We buy for the building maintenance departments of a group of towns, by open tender.
Their painters and ceiling fitters climb down from a low room scaffold for every move, so we want one that the worker can drive from its platform.

1. Quantity: 100 sets a year, each a scaffold with its electric drive and control.
2. Load: two decks, one a step above the other, each for 225 kg (2,200 N) evenly spread, EN 1004 class 3. No deck higher than 1.1 m.
3. Driving: forwards, backwards and turning on the spot, at 0.3 m/s or more on the straight. No part of the scaffold may exceed 0.5 m/s. It must climb 2 degrees with both decks fully loaded.
4. Safety: it moves only while a control is held, with an audible signal, and stops within 0.5 m of release. An emergency stop, a pulled cable or a dead battery must stop and hold the whole scaffold.
5. Duty: 300 m of driving in an eight-hour day, then an overnight charge from 230 V. With flat batteries, one person must be able to push it empty with 200 N or less.
6. Size: at most 1.7 m wide and 2.4 m long, with 15 mm of clearance for cables on the floor.
7. Handling: at most 130 kg in all and 30 kg for any one load carried. It is set up and taken down without tools.
8. Fit: it must interchange with our frames. These are of 50 mm round tube (older legs up to 51 mm), with legs 1,300 mm apart and frames 1,880 mm apart. Rungs are every 280 mm, the first 375 mm above the floor, and the legs end 205 mm above the floor.
9. Surroundings: dry rooms with sanding dust and paint splashes. It is wiped, never hosed.
10. Upkeep: wearing parts from the general trade, and batteries that our workshops can change with hand tools.
11. Price: middle of the market.
12. Maker: a sheet-metal and welding shop with a small crew and no budget for moulds.

The designer's answer:

## What the wheels must do

I take the set at 108 kg, so with two full decks it weighs 108 + 450 = 558 kg. On 2 degrees the slope takes 191 N. Rolling resistance, assumed at 3 %, takes another 164 N. On two wheels of 80 mm radius that is 355 × 0.08 / 2 = 14.2 Nm each.

With the load spread evenly, each leg carries about 127 kg. A drive wheel also carries its own box, so it sees about 1.5 kN. A sideways shove at a friction of 0.6 adds 0.9 kN at the floor.

## Where the drive goes

| Choice | Taken | Rejected, and why |
|---|---|---|
| Place | A box under each leg of one end frame, instead of its castors | A powered chassis under the scaffold: 6.4 m of 50 × 50 × 3 steel tube adds 28 kg and takes the set to 136 kg |
| Steering | Two wheels at different speeds, with free castors behind | One driven wheel: it needs 28 Nm continuously and pulls 650 mm off centre |
| Box position | Inward, under the rung | Outward: 313 mm beyond each leg makes the set 1.93 m wide |
| Reduction | Planetary gearbox with a separate brake | Self-locking worm: it cannot be pushed with flat batteries |
| Battery | Sealed lead, 24 V 7.2 Ah a box | Lithium: lighter, but the box is under 30 kg without it, and the packs are less interchangeable |

## Holding a scaffold leg without tools

The leg drops 128 mm into a turned socket and stands on a step 205 mm above the floor, where the castor held it. The 51.4 mm bore runs right down to the step, so that old and new legs stand equally high, and the mouth flares to 58 mm. A closer seat of 50.4 mm at the foot would centre a new leg, but stop an old 51 mm one 4 to 5 mm above the step, too high for the couplers.

A round leg can turn in a round socket. Two quick couplers, 226 mm apart on the lowest rung, stop that and carry the box's overhang. A 1 mm shim under each is chosen so that leg and couplers bear together.

The leg stands 35 mm behind the axle. This leaves a 112 mm deep battery opening in front of the couplers' bar; with the leg central only 77 mm would remain, too little for a 65 mm battery and a hand. The price is 1.25 kN × 35 mm = 44 Nm of bending in the leg, or 13 MPa.

## The drive in line

Bearing cap, wheel, coupling, gearbox, motor and brake take 365 mm of the 372 mm box, with 3 mm left behind the brake.

| Per wheel | Nm |
|---|---|
| Needed, full load on 2 degrees | 14.2 |
| Motor and gearbox: 0.32 × 68 × 0.7 | 15 |
| Peak, at the 10 A limit | 30 |
| Brake: 0.35 × 68 | 24 |
| Coupling, rated and peak | 30 and 60 |
| Gearbox rating | 50 |

At 3,000 / 68 = 44 rpm the 160 mm wheel runs at 0.37 m/s. Turns run at a third of that, because the far legs swing on a 2 m radius and reach 0.38 m/s.

The axle runs in two 6004 bearings 79 mm apart. The wheel's load bends it with 1,500 × 79 / 4 = 30 Nm, and the sideways shove adds 900 × 80 / 2 = 36 Nm. Counting only the 16.5 mm of shaft left under the keyseat, 66 Nm is 150 MPa in C45, which yields at about 300 in this thickness. The 30 Nm that recurs at every turn is 68 MPa, or about 140 with a notch factor of 2 at the keyseat, against a fatigue limit of about 250. The outer bearing locates the axle. The inner one floats 0.7 mm, so welded cheeks cannot preload the pair. A turned bell registers on the bearing housing and the gearbox, so the coupling carries torque only.

## Scaffold and decks

The decks lie 695 and 975 mm above the floor, so the lower is the step to the higher. Each beam carries 1.1 kN over 1,880 mm: 26 MPa and 3 mm of sag. The most heavily bent rung sees 55 MPa from the deck's load.

One side is a pair of hinged gates that fold with the end frames still attached. Latched braces, platform hooks with sprung wind locks, and locking pins do the rest by hand.

## Pieces and what their making asks

At 200 boxes a year without moulds, folded sheet wins. A hood and a back cover split the skin so that each can be folded.

| Pieces | Material | Process and consequence |
|---|---|---|
| Scaffold tubes, gate rails, hinge channels | Aluminium 6061-T6 | Cut to length; rungs and rails notched for welding, pin holes drilled |
| Platform hooks | Aluminium 6061-T6 | Laser-cut from plate, tumbled |
| Front gate diagonal | Aluminium 6061-T4 | Bent, then ends milled |
| Platform beam | Aluminium 6063-T6 | Two-cell extrusion; the section needs a die |
| Deck | 12 mm plywood | Routed, painted |
| Hood, cover, hatch, top frame | 2 mm steel DC01 | Laser, folded, powder coated; relieved corners, roomy holes |
| Cheeks, saddle, coupler bar | 5 and 8 mm steel S235 | Laser; cheeks and saddle notch together, pilots bored in line after welding |
| Leg socket, pillar | Steel S235 | Turned, with locating spigots |
| Axle | Steel C45 | Turned, keyseated, ground |
| Wheel spacer, end washer | 11SMnPb30 | Turned |
| Bearing housings, cap, motor bell | Aluminium 6061-T6 | Turned; the bell's registers in one chucking |
| Floor tray, shelf, pocket, battery pan, control tray | Aluminium 5052-H32 | Laser, folded |
| Release handle; battery bar | S235; DC01 | Laser, zinc plated; bar folded |
| Circuit boards | FR4 | Etched, varnished |

Wheel, gearmotor, brake, coupling, bearings, batteries, charger, couplers, castors, buttons, warning plate and control housing are bought.

## One stop for two separate batteries

The control unit clamps to the top rung. It has four momentary buttons, each cap sunk 5 mm in its guard, a sounder, two battery gauges and a red stop. Every button has two contacts, one per box, so the battery circuits never join.

Each box's stop loop runs through the stop button and the ready relays of both boxes, and feeds that box's brake and motor relays. A pulled plug or a dead box therefore stops both wheels without software. One 8 mm cable runs down to each box and enters by the inner hand hole. The plugs may be swapped.

The day's energy is 0.4 A × 8 h = 3.2 Ah for the electronics, plus 5 A × 0.23 h = 1.1 Ah for driving: 4.3 of 7.2 Ah. The 2 A charger replaces it overnight.

## Building and servicing a box

1. Weld and bore the chassis, then coat it.
2. Fit the shelf with its board and inlet.
3. Lift in the wheel, and push the axle through.
4. Add the outer bearing and cap, then the gearmotor in its bell.
5. Add floor tray, charger and batteries, then the skin and couplers.

For a battery change the box comes off the scaffold, because one hatch screw lies under the rung. A 151 × 65 mm block then passes the 160 × 112 mm opening.

## Check against the brief

| Target | Verdict |
|---|---|
| 100 sets a year, no moulds | No moulds, but open: the platform beam does need an extrusion die, whose cost must be agreed, and the crew's hours for two sets a week must be worked out |
| Deck load | Met when evenly spread: 26 MPa in a beam and 55 MPa in a rung, against yields of about 65 and 115 MPa beside welds; the other load cases of EN 1004 are still to be calculated |
| Deck height | Met, 975 mm |
| Speed | Met by calculation: 0.37 m/s straight, about 0.41 m/s at a castor's outer edge in a turn |
| Turning on the spot | To be tested; at full load it is slow and needs the drives' peak |
| 2 degrees, full load | To be tested: 14.2 of 15 Nm by calculation, 14.4 if the set weighs 117 kg and 14.8 if guard rails bring it to 130 kg, with an assumed rolling resistance |
| Held controls, signal, stop and hold | Holding met by calculation, 595 N against 191 N; the circuit, and an emergency stop at full load, to be tested |
| Stop within 0.5 m | About 0.19 m with a 1 s ramp; to be tested |
| 300 m a day, overnight charge | Met by calculation |
| Push at 200 N | About 90 N estimated; to be tested |
| Size | Met: 1.55 m wide with castors turned out, 2.16 m long |
| Floor clearance | Met, 22 mm under the charger screws |
| Mass | Estimated at 108 to 117 kg in all, 24 to 26 kg for a box and 25 kg for the folded frames, all without the missing guard rails; to be weighed |
| No tools on site | Met for the parts shown: coupler levers, brace latches, wind locks, locking pins and plug rings are worked by hand; the missing guard rails must be too |
| Fit to frames | Met at the nominal sizes: legs of 50 and 51 mm both stand at 205 mm, the older ones with 0.4 mm of play in the socket. Not shown for every frame: the shims suit one, so the spread from leg end to lowest rung must be measured on the buyer's frames, and the couplers given play in height if one shim can't cover it |
| Dust and splashes | To be tested; the hand holes are open, so charger, inlet and boards are protected singly |
| Wearing parts, battery change | Met on paper; lifting out the second block to be tried |
| Price | Not costed; to be set against the market before release |

Weak spots:
- An emergency stop at full load may send about 40 Nm through the drive. With a 0.5 Nm brake it would be 57 Nm, close to the coupling's 60 Nm peak and above the gearbox's 50 Nm rating. The brake is therefore sprung for 0.35 Nm: the shock falls in proportion, and 0.35 × 68 × 2 / 0.08 = 595 N still holds against 191 N. It must be settled with the supplier and tested before release.
- If both deck loads are heaped at the castor end, one castor sees about 240 kg. That is a fifth too much for the 200 kg kind, so the castors are rated at 300 kg, with a 40 mm wide wheel on a polyamide centre. The load must still stay spread.
- A box set down alone leans 4.7 degrees, so it is held level while the leg goes in.
- Protection against falls is missed. The top braces lie 814 mm above the higher deck. They are a handhold, not a full guard rail. Guard rails at least 1 m above the deck beside them, with middle rails, toe boards and a self-closing gate, must close all four sides. How they are fixed without tools and fold with the frames has to be worked out, and their mass against the 130 kg.
- Nothing senses obstacles, floor edges or tilt; the driver has to look. The instructions and a printed plate by the buttons tell the crew to clear the way, bar stairs and floor openings, and keep to floors of 2 degrees or less. This stays open: the buyer must say whether that is enough or sensors are to be added.

## Not yet safe to ride

The model that follows has no such guard rails. They hold up its release, and so does the test of the emergency stop.

design.py (build123d, millimetres) builds the pieces and their assembly, and ends with product, the parts list, where each made piece names the folder of its shop programs. Its other words: bodies: what moves as one, the first standing still; joins: how the copies of a body hold; joints: a tree, each at 0 in the pose drawn; couples: gears, screws, belts and cables; rolls: how it runs on the floor; cables: drawn only; order: each copy with the way it comes from, and how far; show: about six seconds of the product at work; along: threaded on before the wire is fixed; carries: the load of its use; yearly: how many are made in a year; spec: the ratings, loads, sizes and flows of such a product; drives: what moves each axis; tools: tool points with their payload. Part 1 of 3:

FILE: design.py
"""Two battery drive boxes and a control unit on a folding aluminium room scaffold."""
import functools
import math

from build123d import *


# ---------------------------------------------------------------- scaffold
TUBE, TUBE_WALL = 50, 2                  # scaffold tube
WIDTH, LENGTH = 1300, 1880               # leg centres
RUNG_Z = [375 + 280 * k for k in range(6)]
LEG_LOW, LEG_TOP = 205, 1835
COPE_BACK = 10                           # a rung's horns end this far from the leg's axis
SPIGOT, SPIGOT_OUT, SPIGOT_IN = 45, 130, 100
SPIGOT_BOLT_Z, SPIGOT_PIN_Z, CASTOR_PIN_Z = 1812, 1945, 265
PIN, PIN_HOLE = 8, 8.5
PIN_TIP, PIN_KNEE, PIN_BEND = -44, 40, 5                             # a locking pin, from the tube's axis
PIN_LEG, PIN_LEAN, PIN_CRIMP = 24, 15, 6                             # its leg is bent past square, and crimped on the bail
BAIL_WIRE, BAIL_SIDE, BAIL_BEND, BAIL_HANG = 2.5, -40, 24, 30        # the bail hangs below its pin, this many degrees off plumb, and leans on the tube
BAIL_EYE = -26.5                         # the eye springs along the tip, up to the tube
BAIL_DEPTH = (TUBE + BAIL_WIRE) / 2 / math.sin(math.radians(BAIL_HANG))
BRACES = [(-592, RUNG_Z[5]), (575, RUNG_Z[5]), (-303, RUNG_Z[0])]
CLAW, CLAW_RISE, CLAW_NOSE, CLAW_NECK, CLAW_SHANK, CLAW_RIB = 46, 14, 48, 60, 40, 11
CLAW_PLAY = 0.5                          # over a rung

PLATFORMS = [(-345, RUNG_Z[1]), (335, RUNG_Z[2])]
BEAM_PITCH, BEAM_W, BEAM_WALL, BEAM_BACK = 532, 26, 2.5, 34
BEAM_LOW, BEAM_WEB, BEAM_TOP, LEDGE, LIP = -48, -25, 28, 25, 14      # three heights from the rung's axis, the ledge's width, and the lip's height above the beam's top
BEAM_LENGTH = LENGTH - 2 * BEAM_BACK
HOOK_T, HOOK_TOP, HOOK_FRONT, HOOK_TANG = 20, 40, 38, 35
HOOK_MOUTH, HOOK_ROOF, HOOK_VEE = 54, 27, 45                         # the wide mouth drops over any rung, and the vee seats on it without play
HOOK_PRONG, HOOK_FORK = 10, 27           # the tang is forked, and bears on the cell's floor and roof
LOCK_L, LOCK_BOLT, LOCK_TAB, LOCK_GRIP = 70, (14, 12), 4, 0.04       # wind lock; its ribbed shank is drawn as squeezed, that tight a side
LOCK_TRAVEL, LOCK_GAP = 34, 2            # its bolt reaches past the rung's middle, this far beneath it
PLUG_FLANGE = 2
PLATFORM_KG, PLATFORM_N = 225, 2200      # EN 1004 load class 3: 2 kN/m2 on each deck
CROSS, CROSS_Y = 25, (-820, 0, 820)      # cross tubes
DECK_T, DECK_W = 12, 600
DECK_SCREW_Y = (-840, -420, 0, 420, 840)                             # into the beams' upper cells
DECK_SCREW, DECK_PILOT, DECK_HOLE, DECK_SINK = (4.8, 22), 3.8, 5, 9.4                         # ISO 7050 ST4.8

RAIL_W, RAIL_H, RAIL_END = 25, 40, 13    # folding side frame
HINGE_Y, GATE_FOLD = 52, 1.2             # hinge bolt from the leg's axis; the gates stand a little outward
GATE = (LENGTH / 2 - HINGE_Y) / math.cos(math.radians(GATE_FOLD))
FRONT_RAIL_Z, REAR_RAIL_Z = (748, 1405), (835, 1306)
CHANNEL_H, CHANNEL_LEG, CHANNEL_WALL, CHANNEL_LENGTH = 50, 42, 4, 30
BUSH_D, BUSH_L, BUSH_FLANGE = 10, 4, 0.75   # hinge bushes
POST_LOW, POST_TOP, GATE_PIN_Z = 724, 1429, 1288
WELD_ROOM = 12                           # the sleeve hangs on its own gate's hinges, clear of the front rails and their fillets
SLEEVE_LOW, SLEEVE_TOP = FRONT_RAIL_Z[0] + RAIL_H / 2 + WELD_ROOM, FRONT_RAIL_Z[1] - RAIL_H / 2 - WELD_ROOM
STAY = 20                                # the gates' diagonals: foot from the hinge, and lean
FRONT_STAY_FOOT, FRONT_STAY_LEAN, REAR_STAY_FOOT, REAR_STAY_LEAN = 590, 22, 515, 25
CRANK_RUN, CRANK_RISE, CRANK_R = 80, 26, 60                          # cranks that clear the rear rails when folded

CASTOR_D, CASTOR_W, CASTOR_TRAIL, CASTOR_HEAD = 125, 40, 35, 148
PEDAL_X, PEDAL_Z, PEDAL_SWING = -45, 132, 25                         # the foot brake's pivot and stroke
SHOE_W, SHOE_L, SHOE_AT, SHOE_BITE = 24, 16, 35, 0.4                 # its shoe meets the tread this many degrees behind the top, and presses in

# ---------------------------------------------------------------- drive box: the right one, origin on the floor under its wheel
SHEET, PLATE, SEAM, LEAD_IN, EDGE_BREAK = 2, 5, 0.3, 0.5, 0.4
BOX_IN, BOX_OUT, BOX_HALF, BOX_LOW, BOX_TOP = -313, 59, 115, 24, 333
LEG_OFFSET = 35                          # the leg stands behind the box's middle
NOTCH, BACK_LIP, TUCK = 8, 14, 38        # corner reliefs; the back cover's two returns
COUPLER_X = (-52, -278)
HAND_W, HAND_LOW, HAND_TOP, HAND_R = 126, 239, 304, 12
HATCH_X, HATCH_W, HATCH_LOW, HATCH_BACK = -162, 180, 289, 40
HATCH_SCREW_X, HATCH_SCREW_Z, HATCH_SCREW_Y = (HATCH_X - 55, HATCH_X + 55), 306, 27
OPENING_Y, OPENING = -42, (160, 112)     # under the hatch
TOP_SCREW_Z, END_SCREW_Y = 316, (-87, 87)
FLOOR_SCREW_X, FLOOR_SCREW_Z = (-52, -170, -288), 44
TUCK_SCREW_X, TUCK_SCREW_Z = 37, (71, 192, 313)
POCKET_SCREW_Y, POCKET_SCREW_Z = (-72, 72), 225
PILLAR_Y, PILLAR_Z, PILLAR_D, PILLAR_SPIGOT = 56, 138, 16, 12
PILLAR_TAP, PILLAR_DRILL = 12, 16        # blind, so that the thread ends clear of the weld
END_SLOT, END_SLOT_AT = (3, 27), (89, 266)                           # beside the outer hand hole
CLEAR = {3: 3.4, 4: 4.5, 5: 5.5, 6: 6.6, 8: 9}                       # ISO 273 clearance holes
ROOMY = {5: 6.5, 8: 10}                  # holes that line up across bends and welds
CLINCH = {3: (4.2, 6.3, 1.5, 0.9), 5: (6.4, 8.7, 2, 0.9), 6: (8.7, 11, 4, 0.9), 8: (10.5, 12.7, 5.5, 1.4)}   # hole, body, height, shank

WHEEL_D, WHEEL_W, TYRE_T = 160, 50, 12   # wheel and drive
AXLE_Z = WHEEL_D / 2
CHEEK_IN, CHEEK_HALF = 28, 74            # carrier
CHEEK_OUT = CHEEK_IN + PLATE
HORN_W, TAB_W, SPIGOT_L = 14, 8, 4       # the welded pieces locate in each other, with SEAM of play
SOCKET_D, SOCKET_DRAIN, SOCKET_SPIGOT = 60, 44, 50
SOCKET_BORE, SOCKET_MOUTH, SOCKET_FLARE = 51.4, 58, 14               # takes a scaffold leg of 50 to 51, from up to 4 aside
SEAT_T = 4                               # the step at the foot of the bore, where legs of 50 and 51 stand equally high
SADDLE_Z = LEG_LOW - SEAT_T
FRAME_HALF, FRAME_SIDE, FRAME_LOW, GRIP = 100, (-296, -36), 294, 14  # top frame
BACKING_W, BACKING_T, BACKING_END = 30, 8, -306                      # bar under the couplers
AXLE_D, COLLAR_D, STUB_D = 20, 26, 14
BEARING_D, BEARING_W = 42, 12            # 6004
SHAFT_SEAT, HOUSING_SEAT = AXLE_D + 0.01, BEARING_D + 0.02           # 20 k5 for the turning rings, 42 G7 for the standing ones
BEARING_END = CHEEK_OUT + BEARING_W
FLOAT = 0.7                              # the inner bearing slides in its housing and stays off the shoulder, so the welded cheeks can't preload the pair
PILOT_D, HOUSING_D, HOUSING_T, HOUSING_PCD, SHOULDER_D = 48, 76, 14, 62, 36
CAP_T = BOX_OUT - SHEET - CHEEK_OUT - HOUSING_T
CAP_RECESS, CAP_BORE, CAP_SINK, END_WASHER_T, WASHER_T = 5, 10, 5.4, 4.5, 2.5
AXLE_TAP, AXLE_DRILL = 14, 19
WHEEL_KEY, STUB_KEY = (6, 40, 3.5), (5, 22, 3)                       # DIN 6885 A: width, length, depth in the shaft
COUPLING_D, COUPLING_HUB, COUPLING_JAWS = 40, 25, 16
COUPLING_X = -BEARING_END - FLOAT - WASHER_T - COUPLING_HUB - COUPLING_JAWS / 2
STUB_END = COUPLING_X + COUPLING_JAWS / 2
KEY_X = (COUPLING_JAWS + COUPLING_HUB) / 2                           # keys and set screws, from the coupling's middle
GEAR_FACE, GEAR_D, GEAR_L, GEAR_PILOT, GEAR_PCD, RATIO = -120, 62, 77, 40, 52, 68
MOTOR_D, MOTOR_L, MOTOR_FLANGE, MOTOR_SCREWS, ROTOR_SHAFT = 72, 85, 6, (60, 60), 8
ROTOR_FIT = ROTOR_SHAFT - 0.02           # bores pressed on the rotor's shaft
BRAKE_D, BRAKE_L, BRAKE_PCD, BRAKE_SINK = 60, 26, 50, 4.5
MOTOR_FACE = GEAR_FACE - GEAR_L
RELEASE_BACK, RELEASE_LEAN, RELEASE_SWING = 7, 20, 15                # the brake's hand release: behind the motor's tail, its lean at rest, its stroke
RELEASE_SCREWS, RELEASE_REACH, RELEASE_W, RELEASE_T = (73, 88), 190, 16, 3                    # from the axle
RELEASE_X, RELEASE_SLOT, RELEASE_SLOT_Y = MOTOR_FACE - MOTOR_L - RELEASE_BACK, (6, 70), -36
BELL_D, BELL_BORE, BELL_END, BELL_L = 78, 72, 5, -GEAR_FACE - CHEEK_OUT                       # the motor bracket
BELL_FLANGE, BELL_FLANGE_T, BELL_PCD, BELL_SCREW_ANGLE, KEY_HOLE = 100, 20, 88, 20, 8
BRACKET_SCREWS = [(i * BELL_PCD / 2 * math.cos(math.radians(BELL_SCREW_ANGLE)), j * BELL_PCD / 2 * math.sin(math.radians(BELL_SCREW_ANGLE)))
                  for i in (-1, 1) for j in (-1, 1)]                 # from the axle; a driver reaches them along the motor's flats
FLOOR_SCREWS = [(y, 70) for y in (-64, 64)]
SHELF_SCREWS, DRIVER_HOLE = [(y, z) for y in (-30, 30) for z in (164, 186)], 12
FLOOR_SIDE, FLOOR_END = 58, 130          # tops of the floor tray's flanges
SHELF_Z, SHELF_HALF, PARTITION_X, PARTITION_TOP, BOARD_WALL_TOP = 133, 104, -262, 320, 315
SHELF_RIM, POCKET_TOP, POCKET_LOW = SHELF_Z + 16, 240, 212
BATTERY, BATTERY_X, BATTERY_Y, PAN_LIP, BAR_W = (151, 65, 94), -158, 36, 20, 30               # 12 V 7.2 Ah blocks
BATTERY_Z = SHELF_Z + 2 * SHEET
LINING = 2                               # 3 mm foam tape as squeezed; it takes up the blocks' tolerance
PAN_X, PAN_Y = BATTERY[0] / 2 + LINING + SHEET, BATTERY_Y + BATTERY[1] / 2 + LINING + SHEET
POLE_X, POLE_Y = 62, 22
CHARGER, CHARGER_AT, CHARGER_SCREW_X = (120, 48, 35), (-162, -77), (-45, 45)
GROMMETS, GROMMET_HOLE = [(-60, 86), (-60, -86), (-244, -86)], 18
PANEL_Z, INLET_Y, SWITCH_Y, GLAND_Y, EARTH_AT = 270, -36, 10, 48, (-80, 296)                  # in the partition
INLET_CUT, INLET_SCREW_Y, SWITCH_CUT = (27.5, 31.5), (-20, 20), (13, 19.2)                    # IEC 60320 C14 with a fuse drawer
BOARD_T, BOARD_HOLE, BOARD_R = 1.6, 3.2, 3
DRIVE_BOARD, DRIVE_BOARD_HOLES, DRIVE_BOARD_Z, STANDOFF = (170, 84), (160, 74), 250, 10
DRIVE_PLUGS = {"battery": (70, -16), "motor": (-48, -34), "brake": (-72, 14), "control": (-48, 36), "charger": (70, 26), "switch": (42, 36)}

SHIM_T = 1                               # clamped under each coupler of a box, and chosen so that leg and couplers bear together
COUPLER_W, COUPLER_FOOT, COUPLER_SEAT = 30, RUNG_Z[0] - BOX_TOP - SHIM_T, 7
LUG_Y, LUG_Z, CAM_Z, CAM_R, COUPLER_PIN = 33, -3, 31, 8, 5           # from the rung's axis
STUD_D, STUD_TIP, BARREL_D, THUMB_D, THUMB_Z = 6, CAM_Z + 2.5, 10, 11, (4.5, 10.5)            # M6 take-up: 4 in for a tube of 48, 2 out for one of 51
LEVER_SWING, BOLT_SWING, JAW_SWING = 120, 45, 110
CAM_THROW, CAM_PAST, CAM_BITE = 1.5, 0.4, 0.04                       # the cam's centre lies below its pin, and past the dead point; it presses on the jaw

# ---------------------------------------------------------------- control unit: origin on the top rung's axis
CONTROL_X = -85
CASE_W, CASE_D, CASE_H, LID_H, CASE_WALL, CASE_R, CASE_Y = 222, 146, 40, 15, 3, 6, -27
TRAY_T, TRAY_R, TRAY_DIP, TRAY_SOLE = 4, 5, 20, 37
CASE_Z = COUPLER_FOOT + TRAY_DIP + TRAY_T
POSTS, POST_D, INSERT_L = (204, 124), 12, 9
TONGUE, GROOVE, TONGUE_H, GROOVE_H, LID_WALL = (1.7, 2.9), (1.4, 3.2), 2, 3.2, 4.5            # the lid's seal, from the outside
SOCKETS, SOCKET_HOLE, SOCKET_SCREW_X = [(-71, -76), (71, -76)], 21.5, (-16, 16)
STOP_X, STOP_Z, STOP_TRAVEL, PANEL_HOLE = 37, 25, 4, 22.5
BUTTONS, BUTTON_TRAVEL = {"left": (-60, 18), "forward": (-20, 18), "reverse": (20, 18), "right": (60, 18)}, 2
CAP_H, GUARD_H = 5, 10                   # each button's cap lies sunk in a guard
CONTROL_BOARD, CONTROL_BOARD_HOLES, CONTROL_BOARD_Y, BOSS_H = (150, 40), (140, 30), -30, 6
SOUNDER_AT = (0, -62)                    # in the lid
WARNING_PLATE, WARNING_AT = (130, 40, 1), (0, -23)                   # on the lid, between buttons and sounder
GAUGES = {"left gauge": (-88, CONTROL_BOARD_Y), "right gauge": (88, CONTROL_BOARD_Y)}         # in the lid
CONTROL_PLUGS = {"left box": (-52, -12), "right box": (52, -12), "stop": (26, -12), "sounder": (0, -3), "left gauge": (-64, 0), "right gauge": (64, 0),
                 **{name: (0.8 * x, 12) for name, (x, _) in BUTTONS.items()}}

X, Y, Z = Vector(1, 0, 0), Vector(0, 1, 0), Vector(0, 0, 1)
BASED = (Align.CENTER, Align.CENTER, Align.MIN)
HUNG = (Align.CENTER, Align.CENTER, Align.MAX)


# ================================================================ sketches and features used throughout
def outline(*corners):
    """A polygon through (x, y) or (x, y, corner radius)."""
    with BuildSketch() as sketch:
        with BuildLine():
            Polyline(*[c[:2] for c in corners], close=True)
        make_face()
        for x, y, radius in (c for c in corners if len(c) == 3):
            fillet(sketch.vertices().sort_by_distance((x, y, 0))[0], radius)
    return sketch.sketch


def rectangle(x0, x1, y0, y1):
    return outline((x0, y0), (x1, y0), (x1, y1), (x0, y1))


def folded(*path, t=SHEET, r=SHEET):
    """Section of a folded sheet. The path runs along its outer face, with the metal on its left; r is the inside radius."""
    points = [Vector(p) for p in path]
    ways = [(b - a).normalized() for a, b in zip(points, points[1:])]
    near, far = [], []
    for point, come, go in zip(points, ways[:1] + ways, ways + ways[-1:]):
        turn = come.cross(go).Z
        across = point + Z.cross(come + go) * (t / (1 + come.dot(go)))
        radii = [(), ()] if abs(turn) < 1e-9 else [(r + t,), (r,)] if turn > 0 else [(r,), (r + t,)]
        near.append((point.X, point.Y, *radii[0]))
        far.append((across.X, across.Y, *radii[1]))
    return outline(*near, *far[::-1])


def along_x(sketch, x0, x1, mode=Mode.ADD):
    """Extrudes a (y, z) sketch from x0 to x1."""
    extrude(Plane.YZ.offset(x0) * sketch, x1 - x0, dir=X, mode=mode)


def along_y(sketch, y0, y1, mode=Mode.ADD):
    """Extrudes an (x, z) sketch from y0 to y1."""
    extrude(Plane.XZ.offset(-y0) * sketch, y1 - y0, dir=Y, mode=mode)


def along_z(sketch, z0, z1, mode=Mode.ADD):
    """Extrudes an (x, y) sketch from z0 to z1."""
    extrude(Plane.XY.offset(z0) * sketch, z1 - z0, dir=Z, mode=mode)


def turned(*profile, mode=Mode.ADD):
    """Revolves (radius, z) corners about z."""
    revolve(Plane.XZ * outline(*profile), Axis.Z, mode=mode)


def at(point, way=Z, x_dir=None):
    """A place whose z axis points along way."""
    return Plane(point, x_dir=x_dir, z_dir=way).location


def holes(d, points, way, reach=2 * SHEET + 1):
    """Round holes along way, reaching to both sides of each point."""
    with Locations(*[at(p, way) for p in points]):
        Cylinder(d / 2, 2 * reach, mode=Mode.SUBTRACT)


def grid(size, centre=(0, 0)):
    return [(centre[0] + i * size[0] / 2, centre[1] + j * size[1] / 2) for i in (-1, 1) for j in (-1, 1)]


def bolt_circle(pcd):
    return grid((pcd * math.cos(math.pi / 4),) * 2)


def tube(d, z0, z1, wall=TUBE_WALL):
    with BuildSketch() as ring:
        Circle(d / 2)
        Circle(d / 2 - wall, mode=Mode.SUBTRACT)
    along_z(ring.sketch, z0, z1)


def left_hand(right):
    with BuildPart() as left:
        mirror(right, Plane.YZ)
    return left.part


# ================================================================ scaffold
def make_leg():
    with BuildPart() as leg:
        tube(TUBE, LEG_LOW, LEG_TOP)
        chamfer(leg.edges().filter_by(GeomType.CIRCLE).group_by(SortBy.RADIUS)[-1], LEAD_IN)
        holes(PIN_HOLE, [(0, 0, CASTOR_PIN_Z), (0, 0, SPIGOT_BOLT_Z)], X, TUBE)
    return leg.part


def make_spigot():
    with BuildPart() as spigot:
        tube(SPIGOT, LEG_TOP - SPIGOT_IN, LEG_TOP + SPIGOT_OUT)
        holes(PIN_HOLE, [(0, 0, SPIGOT_BOLT_Z), (0, 0, SPIGOT_PIN_Z)], X, TUBE)
    return spigot.part


def make_rung():
    with BuildPart() as rung:
        with BuildSketch(Plane.YZ):
            Circle(TUBE / 2)
            Circle(TUBE / 2 - TUBE_WALL, mode=Mode.SUBTRACT)
        extrude(amount=WIDTH / 2 - COPE_BACK, both=True)
        holes(TUBE, [(-WIDTH / 2, 0, 0), (WIDTH / 2, 0, 0)], Z, TUBE)
    return rung.part


def make_brace():
    with BuildPart() as brace:
        tube(TUBE, CLAW_NECK, LENGTH - CLAW_NECK)
    return brace.part


def make_claw():
    """Origin on the rung's axis; the brace leaves along +y."""
    r = CLAW / 2
    with BuildPart() as claw:
        side = Plane((0, 0, CLAW_RISE), x_dir=X, z_dir=Z)
        revolve(side * outline((0, -CLAW_NOSE), (r, -CLAW_NOSE, 7), (r, CLAW_NECK - 8), (r + 3, CLAW_NECK - 6), (r + 3, CLAW_NECK), (r, CLAW_NECK),
                               (r, CLAW_NECK + CLAW_SHANK), (r - 3, CLAW_NECK + CLAW_SHANK), (r - 3, CLAW_NECK - 8), (0, CLAW_NECK - 8)), Axis((0, 0, CLAW_RISE), Y))
        with BuildSketch(Plane.YZ):
            with Locations((0, -TUBE / 2 - CLAW_PLAY)):
                SlotCenterToCenter(TUBE, TUBE + 2 * CLAW_PLAY, rotation=90)
        extrude(amount=TUBE, both=True, mode=Mode.SUBTRACT)
        # the nose: a dished face and sloping shoulders beside a middle rib, with a pocket under the rib
        with BuildSketch(Plane.XZ.offset(CLAW_NOSE)):
            with Locations((0, CLAW_RISE)):
                Circle(r - 8)
                Rectangle(CLAW_RIB, r, align=(Align.CENTER, Align.MIN), mode=Mode.SUBTRACT)
        extrude(amount=-3, mode=Mode.SUBTRACT)
        for x in (-r, CLAW_RIB / 2):
            along_x(outline((-CLAW_NOSE, CLAW_RISE + 8), (-TUBE / 2, CLAW_RISE + r + 2), (-CLAW_NOSE, CLAW_RISE + r + 2)), x, x + r - CLAW_RIB / 2, Mode.SUBTRACT)
        along_y(rectangle(-4, 4, CLAW_RISE - 10, CLAW_RISE - 3), -CLAW_NOSE, 8 - CLAW_NOSE, Mode.SUBTRACT)
        along_x(rectangle(20, 46, -r, CLAW_RISE), -5, 5, Mode.SUBTRACT)
    return claw.part


def make_claw_latch():
    with BuildPart() as latch:
        along_x(outline((34, CLAW_RISE), (34, -3), (26, -3), (24.3, -6), (25, -9), (36, -20), (38, -37, 2), (46, -37, 2), (46, CLAW_RISE)), -5, 5)
    return latch.part


def beam_section():
    """Two cells, and a ledge with a lip for the deck; +x is outboard."""
    half, edge = BEAM_W / 2, BEAM_W / 2 + LEDGE
    rim = [(-half, BEAM_LOW), (half, BEAM_LOW), (half, BEAM_TOP - BEAM_WALL), (edge, BEAM_TOP - BEAM_WALL), (edge, BEAM_TOP + LIP),
           (edge - BEAM_WALL, BEAM_TOP + LIP), (edge - BEAM_WALL, BEAM_TOP), (-half, BEAM_TOP)]
    cells = [[(-half + BEAM_WALL, z0 + BEAM_WALL), (half - BEAM_WALL, z0 + BEAM_WALL), (half - BEAM_WALL, z1), (-half + BEAM_WALL, z1)]
             for z0, z1 in ((BEAM_LOW, BEAM_WEB), (BEAM_WEB, BEAM_TOP - BEAM_WALL))]
    return rim, cells


def make_beam():
    rim, cells = beam_section()
    with BuildPart() as beam:
        along_y(outline(*rim), -BEAM_LENGTH / 2, BEAM_LENGTH / 2)
        for cell in cells:
            along_y(outline(*cell), -BEAM_LENGTH / 2, BEAM_LENGTH / 2, Mode.SUBTRACT)
        holes(DECK_PILOT, [(0, y, BEAM_TOP) for y in DECK_SCREW_Y], Z)
    return beam.part


def make_hook():
    """Origin on the rung's axis; the tang enters the beam along +y. Scaffold makers slice it from an extrusion; here it is cut from plate"""
    low, top, end, half = BEAM_WEB + BEAM_WALL + 0.5, BEAM_TOP - BEAM_WALL, BEAM_BACK + HOOK_TANG, HOOK_MOUTH / 2
    apex, slope = TUBE / 2 / math.cos(math.radians(HOOK_VEE)), math.tan(math.radians(HOOK_VEE))
    roof, flank = (apex - HOOK_ROOF) / slope, apex - half * slope
    with BuildPart() as hook:
        with BuildSketch(Plane.YZ):
            add(outline((end, low, 3), (end, top, 3), (BEAM_BACK, top), (12, HOOK_TOP), (-18, HOOK_TOP), (-HOOK_FRONT, 20), (-HOOK_FRONT + 2, -8), (-HOOK_FRONT - 1, low),
                        (-half - 4, low), (-half, -8), (-half, flank, 10), (-roof, HOOK_ROOF, 10), (roof, HOOK_ROOF, 10), (half, flank, 10), (half, low)))
            with Locations((end, (low + top) / 2)):
                RectangleRounded(2 * HOOK_FORK, top - low - 2 * HOOK_PRONG, 8, mode=Mode.SUBTRACT)
        extrude(amount=HOOK_T / 2, both=True)
    return hook.part


def make_beam_plug():
    with BuildPart() as plug:
        along_y(rectangle(-BEAM_W / 2, BEAM_W / 2, BEAM_LOW, BEAM_WEB + 2), -PLUG_FLANGE, 0)
        along_y(outline(*beam_section()[1][0]), 0, 12)
    return plug.part


LOCK_TOP = -TUBE / 2 - LOCK_GAP
LOCK_LOW, LOCK_TIP = LOCK_TOP - LOCK_BOLT[1], BEAM_BACK - PLUG_FLANGE - LOCK_TAB - LOCK_TRAVEL


def make_wind_lock_case():
    """Origin as the hook's. It takes a plug's place in the lower cell; the spring behind the bolt is not drawn"""
    half, shank = LOCK_BOLT[0] / 2 + 0.2, BEAM_W / 2 - BEAM_WALL + LOCK_GRIP
    with BuildPart() as case:
        along_y(rectangle(-BEAM_W / 2, BEAM_W / 2, BEAM_LOW, BEAM_WEB), BEAM_BACK - PLUG_FLANGE, BEAM_BACK)
        along_y(rectangle(-shank, shank, BEAM_LOW + BEAM_WALL, BEAM_WEB), BEAM_BACK, BEAM_BACK + LOCK_L)
        chamfer(case.edges().group_by(Axis.Y)[-1], 2 * LEAD_IN)
        along_y(rectangle(-half, half, LOCK_LOW, LOCK_TOP + 0.2), 0, BEAM_BACK + LOCK_L - 2, Mode.SUBTRACT)
    return case.part


def make_wind_lock_bolt():
    """A finger draws it back by the tab at its tip."""
    tail = BEAM_BACK + LOCK_L - 8 - LOCK_TRAVEL
    with BuildPart() as bolt:
        along_x(outline((LOCK_TIP, LOCK_TOP, 2), (LOCK_TIP, BEAM_LOW, 1), (LOCK_TIP + LOCK_TAB, BEAM_LOW, 1), (LOCK_TIP + LOCK_TAB, LOCK_LOW), (tail, LOCK_LOW), (tail, LOCK_TOP)),
                -LOCK_BOLT[0] / 2, LOCK_BOLT[0] / 2)
    return bolt.part


def make_cross_tube():
    with BuildPart() as cross:
        with BuildSketch(Plane.YZ):
            Rectangle(CROSS, CROSS)
            Rectangle(CROSS - 2 * TUBE_WALL, CROSS - 2 * TUBE_WALL, mode=Mode.SUBTRACT)
        extrude(amount=(BEAM_PITCH - BEAM_W) / 2, both=True)
    return cross.part


DECK_SCREWS = [(side * BEAM_PITCH / 2, y) for side in (-1, 1) for y in DECK_SCREW_Y]


def make_deck():
    with BuildPart() as deck:
        Box(DECK_W, BEAM_LENGTH, DECK_T, align=BASED)
        with Locations(*[(x, y, DECK_T) for x, y in DECK_SCREWS]):
            CounterSinkHole(DECK_HOLE / 2, DECK_SINK / 2, counter_sink_angle=90)
    return deck.part


def make_hinge_channel():
    """Its back lies on x = 0."""
    half = CHANNEL_H / 2
    with BuildPart() as channel:
        along_y(rectangle(0, CHANNEL_LEG, -half, half), -CHANNEL_LENGTH / 2, CHANNEL_LENGTH / 2)
        along_y(rectangle(CHANNEL_WALL, CHANNEL_LEG, CHANNEL_WALL - half, half - CHANNEL_WALL), -CHANNEL_LENGTH, CHANNEL_LENGTH, Mode.SUBTRACT)
        holes(PIN_HOLE, [(HINGE_Y - TUBE / 2, 0, 0)], Z, CHANNEL_H)
    return channel.part


def rail_end(post):
    """Where a rail's horns end, short of the post's axis."""
    return GATE - math.floor(post / 2 - 3)


def rail(post):
    """Along x from its hinge bolt to the post."""
    with BuildPart() as part:
        with BuildSketch(Plane.YZ.offset(-RAIL_END)):
            Rectangle(RAIL_W, RAIL_H)
            Rectangle(RAIL_W - 2 * TUBE_WALL, RAIL_H - 2 * TUBE_WALL, mode=Mode.SUBTRACT)
        extrude(amount=RAIL_END + rail_end(post))
        holes(BUSH_D, [(0, 0, 0)], Z, RAIL_H)
        holes(post, [(GATE, 0, 0)], Z, RAIL_H)
    return part.part


def make_front_rail():
    return rail(SPIGOT)


def make_rear_rail():
    return rail(TUBE)


def make_hinge_bush():
    bore, tight = PIN / 2 + 0.05, BUSH_D / 2 + 0.04
    with BuildPart() as bush:
        turned((bore, -BUSH_L), (tight, -BUSH_L), (tight, 0), (7.5, 0), (7.5, BUSH_FLANGE), (bore, BUSH_FLANGE))
    return bush.part


def make_gate_post():
    with BuildPart() as post:
        tube(SPIGOT, POST_LOW, POST_TOP)
        chamfer(post.edges().filter_by(GeomType.CIRCLE), LEAD_IN)
        holes(PIN_HOLE, [(0, 0, GATE_PIN_Z)], X, TUBE)
    return post.part


def make_gate_sleeve():
    with BuildPart() as sleeve:
        tube(TUBE, SLEEVE_LOW, SLEEVE_TOP)
        chamfer(sleeve.edges().filter_by(GeomType.CIRCLE), LEAD_IN)
        holes(PIN_HOLE, [(0, 0, GATE_PIN_Z)], X, TUBE)
    return sleeve.part


def stay_length(rails, lean):
    return (rails[1] - rails[0] - RAIL_H) / math.cos(math.radians(lean))


def trim_stay(length, lean):
    """Cuts both ends to lie on the rails."""
    way = X.rotate(Axis.Z, lean)
    split(bisect_by=Plane((0, 0, 0), z_dir=way), keep=Keep.TOP)
    split(bisect_by=Plane((length, 0, 0), z_dir=way), keep=Keep.BOTTOM)


def front_stay_path(over=STAY):
    """Corners (x, z) of the centre line, with stock to trim at both ends."""
    length, drop = stay_length(FRONT_RAIL_Z, FRONT_STAY_LEAN), over * CRANK_RISE / CRANK_RUN
    half = [(-over, -drop), (CRANK_RUN, CRANK_RISE), (2 * CRANK_RUN, 0)]
    return half + [(length - x, z) for x, z in half[::-1]]


def make_front_stay():
    with BuildPart() as stay:
        with BuildLine(Plane.XZ) as path:
            FilletPolyline(*front_stay_path(), radius=CRANK_R)
        with BuildSketch(Plane(path.line @ 0, z_dir=path.line % 0)):
            Circle(STAY / 2)
            Circle(STAY / 2 - TUBE_WALL, mode=Mode.SUBTRACT)
        sweep(path=path.line)
        trim_stay(stay_length(FRONT_RAIL_Z, FRONT_STAY_LEAN), FRONT_STAY_LEAN)
    return stay.part


def make_rear_stay():
    length = stay_length(REAR_RAIL_Z, REAR_STAY_LEAN)
    with BuildPart() as stay:
        with BuildSketch(Plane.YZ.offset(-STAY)):
            Circle(STAY / 2)
            Circle(STAY / 2 - TUBE_WALL, mode=Mode.SUBTRACT)
        extrude(amount=length + 2 * STAY)
        trim_stay(length, REAR_STAY_LEAN)
    return stay.part


KNEE, LEG_WAY = Z * PIN_KNEE, X.rotate(Axis.Y, PIN_LEAN)


def make_locking_pin():
    """Origin on the tube's axis; the leg is bent toward +x."""
    leg = Pos(0, PIN_KNEE) * Rot(0, 0, -PIN_LEAN)
    with BuildPart() as pin:
        with BuildLine() as path:
            FilletPolyline(Z * PIN_TIP, KNEE, KNEE + LEG_WAY * PIN_LEG, radius=PIN_BEND)
        with BuildSketch(Plane.XY.offset(PIN_TIP)):
            Circle(PIN / 2)
        sweep(path=path.line)
        chamfer(pin.edges().group_by(Axis.Z)[0], 1.5)
        for way in (-1, 1):
            flat, clear = way * PIN_CRIMP / 2, way * (PIN / 2 + 1)
            along_y(leg * outline((PIN_LEG / 3, clear), (PIN_LEG / 2, flat), (PIN_LEG + 1, flat), (PIN_LEG + 1, clear)), -PIN, PIN, Mode.SUBTRACT)
        holes(BAIL_WIRE, [path.line @ 1], path.line % 1, PIN_LEG / 2)
    return pin.part


def make_pin_bail():
    """A loop of spring wire from the pin's leg round the tube; its eye is sprung over the pin's tip."""
    eye = (PIN + BAIL_WIRE) / 2 + 0.25
    with BuildPart() as bail:
        with BuildLine() as path:
            FilletPolyline(KNEE + LEG_WAY * PIN_LEG / 2, KNEE + LEG_WAY * BAIL_DEPTH / LEG_WAY.X, (BAIL_DEPTH, 0, BAIL_SIDE), (eye, 0, BAIL_EYE), radius=BAIL_BEND)
        with BuildSketch(Plane(path.line @ 0, z_dir=path.line % 0)):
            Circle(BAIL_WIRE / 2)
        sweep(path=path.line)
        with Locations((0, 0, BAIL_EYE)):
            Torus(eye + 0.1, BAIL_WIRE / 2 + 0.1, rotation=(0, 0, 180))
    return bail.part


def make_castor_stem():
    """Its spigot fits the 46 mm bore of a scaffold leg."""
    with BuildPart() as stem:
        turned((0, CASTOR_HEAD - 14), (16, CASTOR_HEAD - 14), (16, CASTOR_HEAD - 10.1), (10, CASTOR_HEAD - 10.1), (10, CASTOR_HEAD), (24, CASTOR_HEAD), (24, CASTOR_HEAD + 6),
               (27, CASTOR_HEAD + 6), (27, LEG_LOW - 5), (29, LEG_LOW - 5), (29, LEG_LOW), (SPIGOT / 2, LEG_LOW), (SPIGOT / 2, CASTOR_PIN_Z + 23), (SPIGOT / 2 - 2, CASTOR_PIN_Z + 25), (0, CASTOR_PIN_Z + 25))
        holes(PIN_HOLE, [(0, 0, CASTOR_PIN_Z)], X, TUBE)
    return stem.part


def make_castor_fork():
    """Trails toward -x."""
    axle, half = (-CASTOR_TRAIL, CASTOR_D / 2), CASTOR_W / 2 + 4
    with BuildPart() as fork:
        turned((10.1, CASTOR_HEAD - 10), (31, CASTOR_HEAD - 10), (31, CASTOR_HEAD - 0.1, 4), (10.1, CASTOR_HEAD - 0.1))
        cheek = outline((22, CASTOR_HEAD - 6), (24, 122), (axle[0] + 2, axle[1] - 28, 14), (axle[0] - 16, axle[1] - 4, 14), (axle[0] - 4, 118, 8), (-58, 126), (-58, CASTOR_HEAD - 12), (PEDAL_X - 2, CASTOR_HEAD - 6))
        along_y(cheek, half, half + 3)
        along_y(cheek, -half - 3, -half)
        along_y(rectangle(PEDAL_X - 2, -22, CASTOR_HEAD - 9, CASTOR_HEAD - 6), -half, half)
        swage = outline((16, CASTOR_HEAD - 12, 2), (17, 123), (-12, 72, 2), (-12, CASTOR_HEAD - 12, 2))
        along_y(swage, half + 3, half + 5.5)
        along_y(swage, -half - 5.5, -half - 3)
        with Locations(at((axle[0], 0, axle[1]), Y)):
            Cylinder(6, 2 * half)
        with BuildSketch(Plane.XZ.offset(half + 3), Plane.XZ.offset(-half - 8)):
            with Locations(axle):
                RegularPolygon(7.5, 6)
        extrude(amount=5)
    return fork.part


def brake_shoe():
    """Section of the shoe and its strut, drawn where they lie with the pedal down and swung back with it."""
    tread = Pos(-CASTOR_TRAIL, CASTOR_D / 2) * Rot(0, 0, SHOE_AT) * Pos(0, CASTOR_D / 2 - SHOE_BITE)
    raised = Pos(PEDAL_X, PEDAL_Z) * Rot(0, 0, -PEDAL_SWING) * Pos(-PEDAL_X, -PEDAL_Z)
    return raised * tread * folded((-SHOE_L / 2, 14), (-SHOE_L / 2, 0), (SHOE_L / 2, 0), t=2.5)


def make_castor_pedal():
    half = CASTOR_W / 2 + 7
    with BuildPart() as pedal:
        along_y(folded((-119, 150), (-104, 136), (-88, 138), (-62, CASTOR_HEAD - 6), (-36, CASTOR_HEAD - 6), t=2.5), -half - 2, half + 2)
        for y in (-half - 2, half):
            along_y(outline((-104, 137), (-94, 126), (-36, 122, 6), (-36, CASTOR_HEAD - 5), (-62, CASTOR_HEAD - 5), (-88, 139)), y, y + 2)
        along_y(brake_shoe(), -SHOE_W / 2, SHOE_W / 2)
        with Locations(*[at((PEDAL_X, side * (half + 2), PEDAL_Z), Y * side) for side in (-1, 1)]):
            Cone(5, 3, 2.5, align=BASED)  # rivet heads
    return pedal.part


def make_castor_centre():
    half, rim = CASTOR_W / 2, CASTOR_D / 2 - 14
    side = [(6.05, half + 3.8), (14, half + 3.8), (16, 5), (rim - 6, 5), (rim - 4, half), (rim, half)]
    with BuildPart() as centre:
        turned(*side, *[(r, -z) for r, z in side[::-1]])
    return centre.part


def make_castor_tyre():
    half, r = CASTOR_W / 2, CASTOR_D / 2
    with BuildPart() as tyre:
        turned((r - 14, -half), (r, -half, 9), (r, half, 9), (r - 14, half))
    return tyre.part


# ================================================================ drive box: skin
def hand_hole():
    half = HAND_W / 2
    return outline((-half, HAND_LOW, HAND_R), (half, HAND_LOW, HAND_R), (half, HAND_TOP, 4), (-half, HAND_TOP, 4))


def hatch_opening():
    return outline(*[(HATCH_X + i * OPENING[0] / 2, OPENING_Y + j * OPENING[1] / 2, 6) for i, j in ((-1, -1), (1, -1), (1, 1), (-1, 1))])


def side_screws(y):
    """Into the top frame, then into the floor tray."""
    return [(x, y, TOP_SCREW_Z) for x in COUPLER_X] + [(x, y, FLOOR_SCREW_Z) for x in FLOOR_SCREW_X]


def end_screws(x):
    return [(x, y, TOP_SCREW_Z) for y in END_SCREW_Y]


TUCK_SCREWS = [(TUCK_SCREW_X, -BOX_HALF, z) for z in TUCK_SCREW_Z]
POCKET_SCREWS = [(BOX_IN, y, POCKET_SCREW_Z) for y in POCKET_SCREW_Y]
LIP_SCREWS = [(x, -BOX_HALF, HATCH_SCREW_Z) for x in HATCH_SCREW_X]
HATCH_SCREW = (HATCH_X, HATCH_SCREW_Y, BOX_TOP)
COUPLER_SCREWS = [(x, LEG_OFFSET, BOX_TOP) for x in COUPLER_X]
UNDER_TOP = BOX_TOP - SHEET - SEAM


@functools.cache
def make_right_hood():
    """Front, top and inner end in one blank."""
    back, clear = BOX_HALF - BACK_LIP, -BOX_HALF + NOTCH + SHEET
    with BuildPart() as hood:
        along_z(folded((BOX_IN, back), (BOX_IN, -BOX_HALF), (BOX_OUT - 2 * SHEET, -BOX_HALF)), BOX_LOW, BOX_TOP - NOTCH)
        along_x(folded((BOX_HALF, BOX_TOP), (-BOX_HALF, BOX_TOP), (-BOX_HALF, BOX_LOW)), BOX_IN + NOTCH, BOX_OUT - NOTCH)
        along_z(rectangle(BOX_IN, BOX_OUT, clear, BOX_HALF), BOX_TOP - SHEET, BOX_TOP)
        along_x(rectangle(clear, back, BOX_LOW, UNDER_TOP), BOX_IN, BOX_IN + SHEET)
        along_x(hand_hole(), BOX_IN, BOX_IN + SHEET, Mode.SUBTRACT)
        along_z(hatch_opening(), BOX_TOP - SHEET, BOX_TOP, Mode.SUBTRACT)
        holes(SOCKET_D + 2, [(0, LEG_OFFSET, BOX_TOP)], Z)
        holes(ROOMY[8], COUPLER_SCREWS, Z)
        holes(ROOMY[8], side_screws(-BOX_HALF) + TUCK_SCREWS, Y)
        holes(ROOMY[8], end_screws(BOX_IN) + POCKET_SCREWS, X)
        holes(ROOMY[5], LIP_SCREWS, Y)
        holes(ROOMY[5], [HATCH_SCREW], Z)
    return hood.part


def make_left_hood():
    return left_hand(make_right_hood())


@functools.cache
def make_right_cover():
    """Outer end and back; its front return tucks in behind the hood."""
    tuck = -BOX_HALF + SHEET
    with BuildPart() as cover:
        along_z(folded((BOX_OUT - TUCK, tuck), (BOX_OUT, tuck), (BOX_OUT, BOX_HALF), (BOX_IN, BOX_HALF), (BOX_IN, BOX_HALF - BACK_LIP + SEAM)), BOX_LOW, UNDER_TOP)
        along_x(rectangle(-BOX_HALF, tuck + NOTCH, BOX_TOP - NOTCH, BOX_TOP), 0, BOX_OUT, Mode.SUBTRACT)
        along_x(hand_hole(), BOX_OUT - SHEET, BOX_OUT, Mode.SUBTRACT)
        with BuildSketch(Plane.YZ.offset(BOX_OUT)):
            with Locations(END_SLOT_AT):
                Rectangle(*END_SLOT)
        extrude(amount=-SHEET, mode=Mode.SUBTRACT)
        holes(CLINCH[8][0], TUCK_SCREWS, Y)
        holes(ROOMY[8], side_screws(BOX_HALF), Y)  # the back's screws
        holes(ROOMY[8], end_screws(BOX_OUT) + [(BOX_OUT, PILLAR_Y, PILLAR_Z)], X)
        holes(ROOMY[5], [(BOX_OUT, 0, AXLE_Z)], X)
    return cover.part


def make_left_cover():
    return left_hand(make_right_cover())


def make_hatch():
    """Origin under its middle."""
    front, top = -BOX_HALF - SHEET, BOX_TOP + SHEET
    with BuildPart() as hatch:
        along_x(folded((HATCH_BACK, top), (front, top), (front, HATCH_LOW)), -HATCH_W / 2, HATCH_W / 2)
        fillet(hatch.edges().filter_by(Axis.Y).group_by(Axis.Z)[0] + hatch.edges().filter_by(Axis.Z).group_by(Axis.Y)[-1], 6)
        holes(ROOMY[5], [(x - HATCH_X, y, z) for x, y, z in LIP_SCREWS], Y)
        holes(ROOMY[5], [(0, *HATCH_SCREW[1:])], Z)
    return hatch.part


# ================================================================ drive box: chassis
HORNS = (CHEEK_IN + CHEEK_OUT, 2 * CHEEK_HALF - HORN_W)               # pitch of the cheeks' four horns


@functools.cache
def make_right_frame():
    """Carries the skin; its end flanges turn inward over the hand holes as round-edged grips."""
    top, side, x0, x1 = BOX_TOP - SHEET, BOX_HALF - SHEET, BOX_IN + SHEET, BOX_OUT - SHEET
    with BuildPart() as frame:
        along_x(folded((side, FRAME_LOW), (side, top), (-side, top), (-side, FRAME_LOW)), *FRAME_SIDE)
        along_y(folded((x1, HAND_TOP), (x1, top), (x0, top), (x0, HAND_TOP)), -FRAME_HALF, FRAME_HALF)
        along_y(rectangle(x0, x1, HAND_TOP, HAND_TOP + 2.5 * SHEET), -HAND_W / 2 - SHEET, HAND_W / 2 + SHEET, Mode.SUBTRACT)
        for path in ([(x1 - GRIP, HAND_TOP), (x1, HAND_TOP), (x1, TOP_SCREW_Z)], [(x0, TOP_SCREW_Z), (x0, HAND_TOP), (x0 + GRIP, HAND_TOP)]):
            along_y(folded(*path), -HAND_W / 2, HAND_W / 2)
        along_z(hatch_opening(), top - SHEET, top, Mode.SUBTRACT)
        holes(SOCKET_D + SEAM, [(0, LEG_OFFSET, top)], Z)
        with Locations(*[(x, y, top) for x, y in grid(HORNS)]):
            Box(PLATE + SEAM, TAB_W + SEAM, SHEET, align=HUNG, mode=Mode.SUBTRACT)
        holes(ROOMY[8], COUPLER_SCREWS, Z)
        holes(CLINCH[8][0], side_screws(-BOX_HALF)[:2] + side_screws(BOX_HALF)[:2], Y)
        holes(CLINCH[8][0], end_screws(BOX_IN) + end_screws(BOX_OUT), X)
        holes(CLINCH[5][0], LIP_SCREWS, Y)
        holes(ROOMY[5], [HATCH_SCREW], Z)
    return frame.part


def make_left_frame():
    return left_hand(make_right_frame())


BACKING_TAPS = {8: [(x, 0) for x in COUPLER_X], 5: [(HATCH_X, HATCH_SCREW_Y - LEG_OFFSET)]}


def make_backing_bar():
    """Takes the couplers' screws, and carries their push and pull to the socket and the end flange. Origin on the leg's axis; turned over for the left box."""
    with BuildPart() as bar:
        along_z(rectangle(BACKING_END, 0, -BACKING_W / 2, BACKING_W / 2), -BACKING_T / 2, BACKING_T / 2)
        holes(SOCKET_D + SEAM, [(0, 0, 0)], Z, BACKING_T)
        for d, spots in BACKING_TAPS.items():
            holes(d, [(*spot, 0) for spot in spots], Z, BACKING_T)
    return bar.part


SOCKET_L = BOX_TOP - SADDLE_Z
SOCKET_INSIDE = [(SOCKET_MOUTH / 2, SOCKET_L), (SOCKET_BORE / 2, SOCKET_L - SOCKET_FLARE), (SOCKET_BORE / 2, SEAT_T),
                 (SOCKET_DRAIN / 2, SEAT_T)]


def make_leg_socket():
    """z = 0 lies on the saddle. The flared mouth is flush with the hood; the leg stands on the step at the foot, which drains."""
    spigot = SOCKET_SPIGOT / 2
    with BuildPart() as socket:
        turned(*SOCKET_INSIDE, (SOCKET_DRAIN / 2, -SPIGOT_L), (spigot - LEAD_IN, -SPIGOT_L), (spigot, LEAD_IN - SPIGOT_L), (spigot, 0), (SOCKET_D / 2, 0),
               (SOCKET_D / 2, SOCKET_L - EDGE_BREAK), (SOCKET_D / 2 - EDGE_BREAK, SOCKET_L))
    return socket.part

def make_saddle():
    """It drops between the cheeks' horns, and takes the socket's spigot."""
    with BuildPart() as saddle:
        Box(2 * CHEEK_OUT, 2 * CHEEK_HALF, PLATE, align=HUNG)
        with Locations(*grid(HORNS)):
            Box(PLATE + SEAM, HORN_W + SEAM, PLATE, align=HUNG, mode=Mode.SUBTRACT)
        holes(SOCKET_SPIGOT + SEAM, [(0, LEG_OFFSET, 0)], Z, PLATE + 1)
    return saddle.part


CHEEK_TAPS = bolt_circle(HOUSING_PCD) + BRACKET_SCREWS + [(y, z - AXLE_Z) for y, z in FLOOR_SCREWS + SHELF_SCREWS]


def cheek_outline():
    """Two horns rise past the saddle and carry the top frame, which their tabs place and clock."""
    low, seat, top = BOX_LOW + SHEET - AXLE_Z, SADDLE_Z - PLATE - AXLE_Z, BOX_TOP - 2 * SHEET - AXLE_Z
    tab = [(HORNS[1] + way * TAB_W) / 2 for way in (1, -1)]
    half = [(CHEEK_HALF, low, 8), (CHEEK_HALF, top), (tab[0], top), (tab[0], top + SHEET), (tab[1], top + SHEET), (tab[1], top),
            (CHEEK_HALF - HORN_W, top), (CHEEK_HALF - HORN_W, seat)]
    return outline(*half, *[(-y, *rest) for y, *rest in half[::-1]])


def make_cheek():
    """Origin on the axle. Both cheeks are alike, so the jig takes either."""
    with BuildPart() as cheek:
        along_z(cheek_outline(), 0, PLATE)
        holes(PILOT_D, [(0, 0, 0)], Z, PLATE + 1)
        holes(PILLAR_SPIGOT + SEAM, [(y, PILLAR_Z - AXLE_Z, 0) for y in (-PILLAR_Y, PILLAR_Y)], Z, PLATE + 1)
        holes(5, CHEEK_TAPS, Z, PLATE + 1)
    return cheek.part


PILLAR_L = BOX_OUT - SHEET - CHEEK_OUT


def make_pillar():
    with BuildPart() as pillar:
        Cylinder(PILLAR_D / 2, PILLAR_L, align=BASED)
        Cylinder(PILLAR_SPIGOT / 2, SPIGOT_L, align=HUNG)
        rims = pillar.edges().group_by(Axis.Z)
        chamfer(rims[0] + rims[-1], LEAD_IN)
        thread_end, floor = PILLAR_L - PILLAR_TAP, PILLAR_L - PILLAR_DRILL
        turned((0, PILLAR_L), (4, PILLAR_L), (4, thread_end), (3.4, thread_end), (3.4, floor), (0, floor - 2), mode=Mode.SUBTRACT)
    return pillar.part


def make_floor_tray():
    """Two ears beside the motor bracket wall the wheel's bay off; the open ends drain."""
    side, end, relief = BOX_HALF - SHEET, -CHEEK_OUT, 3 * SHEET
    near, far = BELL_FLANGE / 2 + SHEET, side - relief
    with BuildPart() as tray:
        along_x(folded((-side, FLOOR_SIDE), (-side, BOX_LOW), (side, BOX_LOW), (side, FLOOR_SIDE)), BOX_IN + relief, end - relief)
        for ear in ((-far, -near), (near, far)):
            along_y(folded((HATCH_X, BOX_LOW), (end, BOX_LOW), (end, FLOOR_END)), *ear)
        holes(ROOMY[5], [(end, y, z) for y, z in FLOOR_SCREWS], X)
        holes(CLINCH[8][0], side_screws(-BOX_HALF)[2:] + side_screws(BOX_HALF)[2:], Y)
        holes(CLEAR[4], [(CHARGER_AT[0] + x, CHARGER_AT[1], BOX_LOW) for x in CHARGER_SCREW_X], Z)
    return tray.part


def make_shelf():
    """Battery shelf with stiffening rims, between two partitions: one carries the board, the other inlet, switch and gland."""
    rim = SHELF_HALF + 3 * SHEET
    with BuildPart() as shelf:
        along_y(folded((PARTITION_X, PARTITION_TOP), (PARTITION_X, SHELF_Z), (-CHEEK_OUT, SHELF_Z), (-CHEEK_OUT, BOARD_WALL_TOP)), -SHELF_HALF, SHELF_HALF)
        along_x(folded((-rim, SHELF_RIM), (-rim, SHELF_Z), (rim, SHELF_Z), (rim, SHELF_RIM)), PARTITION_X + 3 * SHEET, -CHEEK_OUT - 3 * SHEET)
        holes(ROOMY[5], [(-CHEEK_OUT, y, z) for y, z in SHELF_SCREWS], X)
        holes(DRIVER_HOLE, [(PARTITION_X, y, z) for y, z in SHELF_SCREWS], X)
        holes(CLEAR[3], [(-CHEEK_OUT, y, z) for y, z in grid(DRIVE_BOARD_HOLES, (0, DRIVE_BOARD_Z))], X)
        holes(GROMMET_HOLE, [(x, y, SHELF_Z) for x, y in GROMMETS], Z)
        holes(CLINCH[6][0], [(BATTERY_X, 0, SHELF_Z)], Z)
        with BuildSketch(Plane.YZ.offset(PARTITION_X)):
            with Locations((INLET_Y, PANEL_Z)):
                RectangleRounded(*INLET_CUT, 1)
                with Locations(*[(y, 0) for y in INLET_SCREW_Y]):
                    Circle(CLINCH[3][0] / 2)
            with Locations((SWITCH_Y, PANEL_Z)):
                Rectangle(*SWITCH_CUT)
            with Locations((GLAND_Y, PANEL_Z)):
                Circle(16.4 / 2)
            with Locations(EARTH_AT):
                Circle(4 / 2)
        extrude(amount=SHEET, mode=Mode.SUBTRACT)
    return shelf.part


def make_hand_pocket():
    x = BOX_IN + SHEET
    with BuildPart() as pocket:
        along_y(folded((PARTITION_X, POCKET_LOW), (PARTITION_X, POCKET_TOP), (x, POCKET_TOP), (x, POCKET_LOW)), -FRAME_HALF, FRAME_HALF)
        holes(CLINCH[8][0], POCKET_SCREWS, X)
        with BuildSketch(Plane.XY.offset(POCKET_TOP)):
            with Locations((RELEASE_X - RELEASE_T / 2, RELEASE_SLOT_Y)):
                RectangleRounded(*RELEASE_SLOT, 1)
        extrude(amount=-SHEET, mode=Mode.SUBTRACT)
    return pocket.part


def make_battery_pan():
    x, y = PAN_X, PAN_Y
    with BuildPart() as pan:
        along_y(folded((-x, PAN_LIP), (-x, 0), (x, 0), (x, PAN_LIP)), -y + 3 * SHEET, y - 3 * SHEET)
        along_x(folded((-y, PAN_LIP), (-y, 0), (y, 0), (y, PAN_LIP)), -x + 3 * SHEET, x - 3 * SHEET)
        holes(CLEAR[6], [(0, 0, 0)], Z)
    return pan.part


def make_pan_lining():
    with BuildPart() as lining:
        with BuildSketch(Plane.XY.offset(PAN_LIP)):
            Rectangle(2 * (PAN_X - SHEET), 2 * (PAN_Y - SHEET))
            offset(amount=-LINING, mode=Mode.SUBTRACT)
        extrude(amount=-15)
    return lining.part


def make_battery_bar():
    y = PAN_Y
    with BuildPart() as bar:
        along_x(folded((y, -14), (y, SHEET), (-y, SHEET), (-y, -14)), -BAR_W / 2, BAR_W / 2)
        holes(CLEAR[6], [(0, 0, 0)], Z)
    return bar.part


# ================================================================ drive: z along the axle, keys toward +x
def key_outline(key, z):
    with BuildSketch() as slot:
        with Locations((0, z)):
            SlotOverall(key[1], key[0], rotation=90)
    return slot.sketch


def keyseat(key, shaft, z):
    along_x(key_outline(key, z), shaft / 2 - key[2], shaft, Mode.SUBTRACT)


def keyway(key, shaft, z0, z1):
    along_z(rectangle(0, shaft / 2 + key[0] - key[2] + 0.3, -key[0] / 2, key[0] / 2), z0, z1, Mode.SUBTRACT)


def axle_profile():
    """(radius, z) from the coupling's end to the outer end."""
    stub, seat, collar, c = STUB_D / 2, SHAFT_SEAT / 2, COLLAR_D / 2, LEAD_IN
    inner, outer = -BEARING_END - FLOAT + 0.2, BEARING_END - 0.5
    return [(stub - c, STUB_END), (stub, STUB_END + c), (stub, inner), (seat - c, inner), (seat, inner + c), (seat, -CHEEK_OUT - FLOAT), (collar, -CHEEK_OUT - FLOAT),
            (collar, -WHEEL_W / 2), (seat, -WHEEL_W / 2), (seat, outer - c), (seat - c, outer)]


def make_axle():
    profile = axle_profile()
    end = profile[-1][1]
    with BuildPart() as axle:
        turned((0, STUB_END), *profile, (3, end), (3, end - AXLE_TAP), (2.5, end - AXLE_TAP), (2.5, end - AXLE_DRILL), (0, end - AXLE_DRILL - 1.5))
        keyseat(WHEEL_KEY, AXLE_D, 0)
        keyseat(STUB_KEY, STUB_D, COUPLING_X + KEY_X)
    return axle.part


def make_key(key, shaft):
    with BuildPart() as part:
        along_x(key_outline(key, 0), shaft / 2 - key[2], shaft / 2 - key[2] + key[0])
    return part.part


def make_wheel_centre():
    half, rim = WHEEL_W / 2, WHEEL_D / 2 - TYRE_T
    side = [(AXLE_D / 2, half - 1), (AXLE_D / 2 + 1, half), (20, half), (22, 5), (rim - 7, 5), (rim - 5, half), (rim, half)]
    with BuildPart() as centre:
        turned(*side, *[(r, -z) for r, z in side[::-1]])
        keyway(WHEEL_KEY, AXLE_D, -half, half)
    return centre.part


def make_tyre():
    half, r = WHEEL_W / 2, WHEEL_D / 2
    with BuildPart() as tyre:
        turned((r - TYRE_T, -half), (r, -half, 5), (r, half, 5), (r - TYRE_T, half))
    return tyre.part


SPACER_L, SPACER_BORE = CHEEK_OUT - WHEEL_W / 2, AXLE_D + 0.2
END_SINK = 13.5


def make_spacer():
    with BuildPart() as spacer:
        tube(COLLAR_D, 0, SPACER_L, (COLLAR_D - SPACER_BORE) / 2)
    return spacer.part


def make_end_washer():
    with BuildPart() as washer:
        Cylinder(COLLAR_D / 2, END_WASHER_T, align=BASED)
        with Locations((0, 0, END_WASHER_T)):
            CounterSinkHole(CLEAR[6] / 2, END_SINK / 2, counter_sink_angle=90)
    return washer.part


PILOT_FIT, RIM_FIT, GEAR_FIT, CAP_FIT = PILOT_D - 0.05, HOUSING_D - 0.05, GEAR_PILOT - 0.04, BEARING_D - 0.1
CAP_SPIGOT = HOUSING_T - BEARING_W


def make_bearing_housing():
    """z = 0 lies on the cheek. The inner housing's rim centres the motor bracket."""
    pilot, seat, rim, c = PILOT_FIT / 2, HOUSING_SEAT / 2, RIM_FIT / 2, LEAD_IN
    with BuildPart() as housing:
        turned((SHOULDER_D / 2, -PLATE), (pilot - c, -PLATE), (pilot, c - PLATE), (pilot, 0), (rim, 0), (rim, HOUSING_T - c), (rim - c, HOUSING_T),
               (seat + c, HOUSING_T), (seat, HOUSING_T - c), (seat, 0), (SHOULDER_D / 2, 0))
        with Locations(*bolt_circle(HOUSING_PCD)):
            Hole(CLEAR[5] / 2)
    return housing.part


def make_bearing_cap():
    """z = 0 lies on the housing; the spigot holds the outer ring, and the cover is screwed to its middle."""
    spigot, rim, c = CAP_FIT / 2, HOUSING_D / 2, LEAD_IN
    floor = CAP_RECESS - CAP_SPIGOT
    with BuildPart() as cap:
        turned((0, floor), (SHOULDER_D / 2, floor), (SHOULDER_D / 2, -CAP_SPIGOT), (spigot - c, -CAP_SPIGOT), (spigot, c - CAP_SPIGOT), (spigot, 0),
               (rim, 0), (rim, CAP_T - c), (rim - c, CAP_T), (0, CAP_T))
        Hole(5 / 2)
        with Locations(*[(x, y, CAP_T) for x, y in bolt_circle(HOUSING_PCD)]):
            CounterBoreHole(CLEAR[5] / 2, CAP_BORE / 2, CAP_SINK)
    return cap.part


BELL_INSIDE = [(HOUSING_D / 2 + LEAD_IN, 0), (HOUSING_D / 2, LEAD_IN), (HOUSING_D / 2, HOUSING_T + 1), (BELL_BORE / 2, HOUSING_T + 1),
               (BELL_BORE / 2, BELL_L - BELL_END), (GEAR_PILOT / 2, BELL_L - BELL_END)]
BELL_KEY_HOLES = [-COUPLING_X - CHEEK_OUT + x for x in (-KEY_X, KEY_X)]
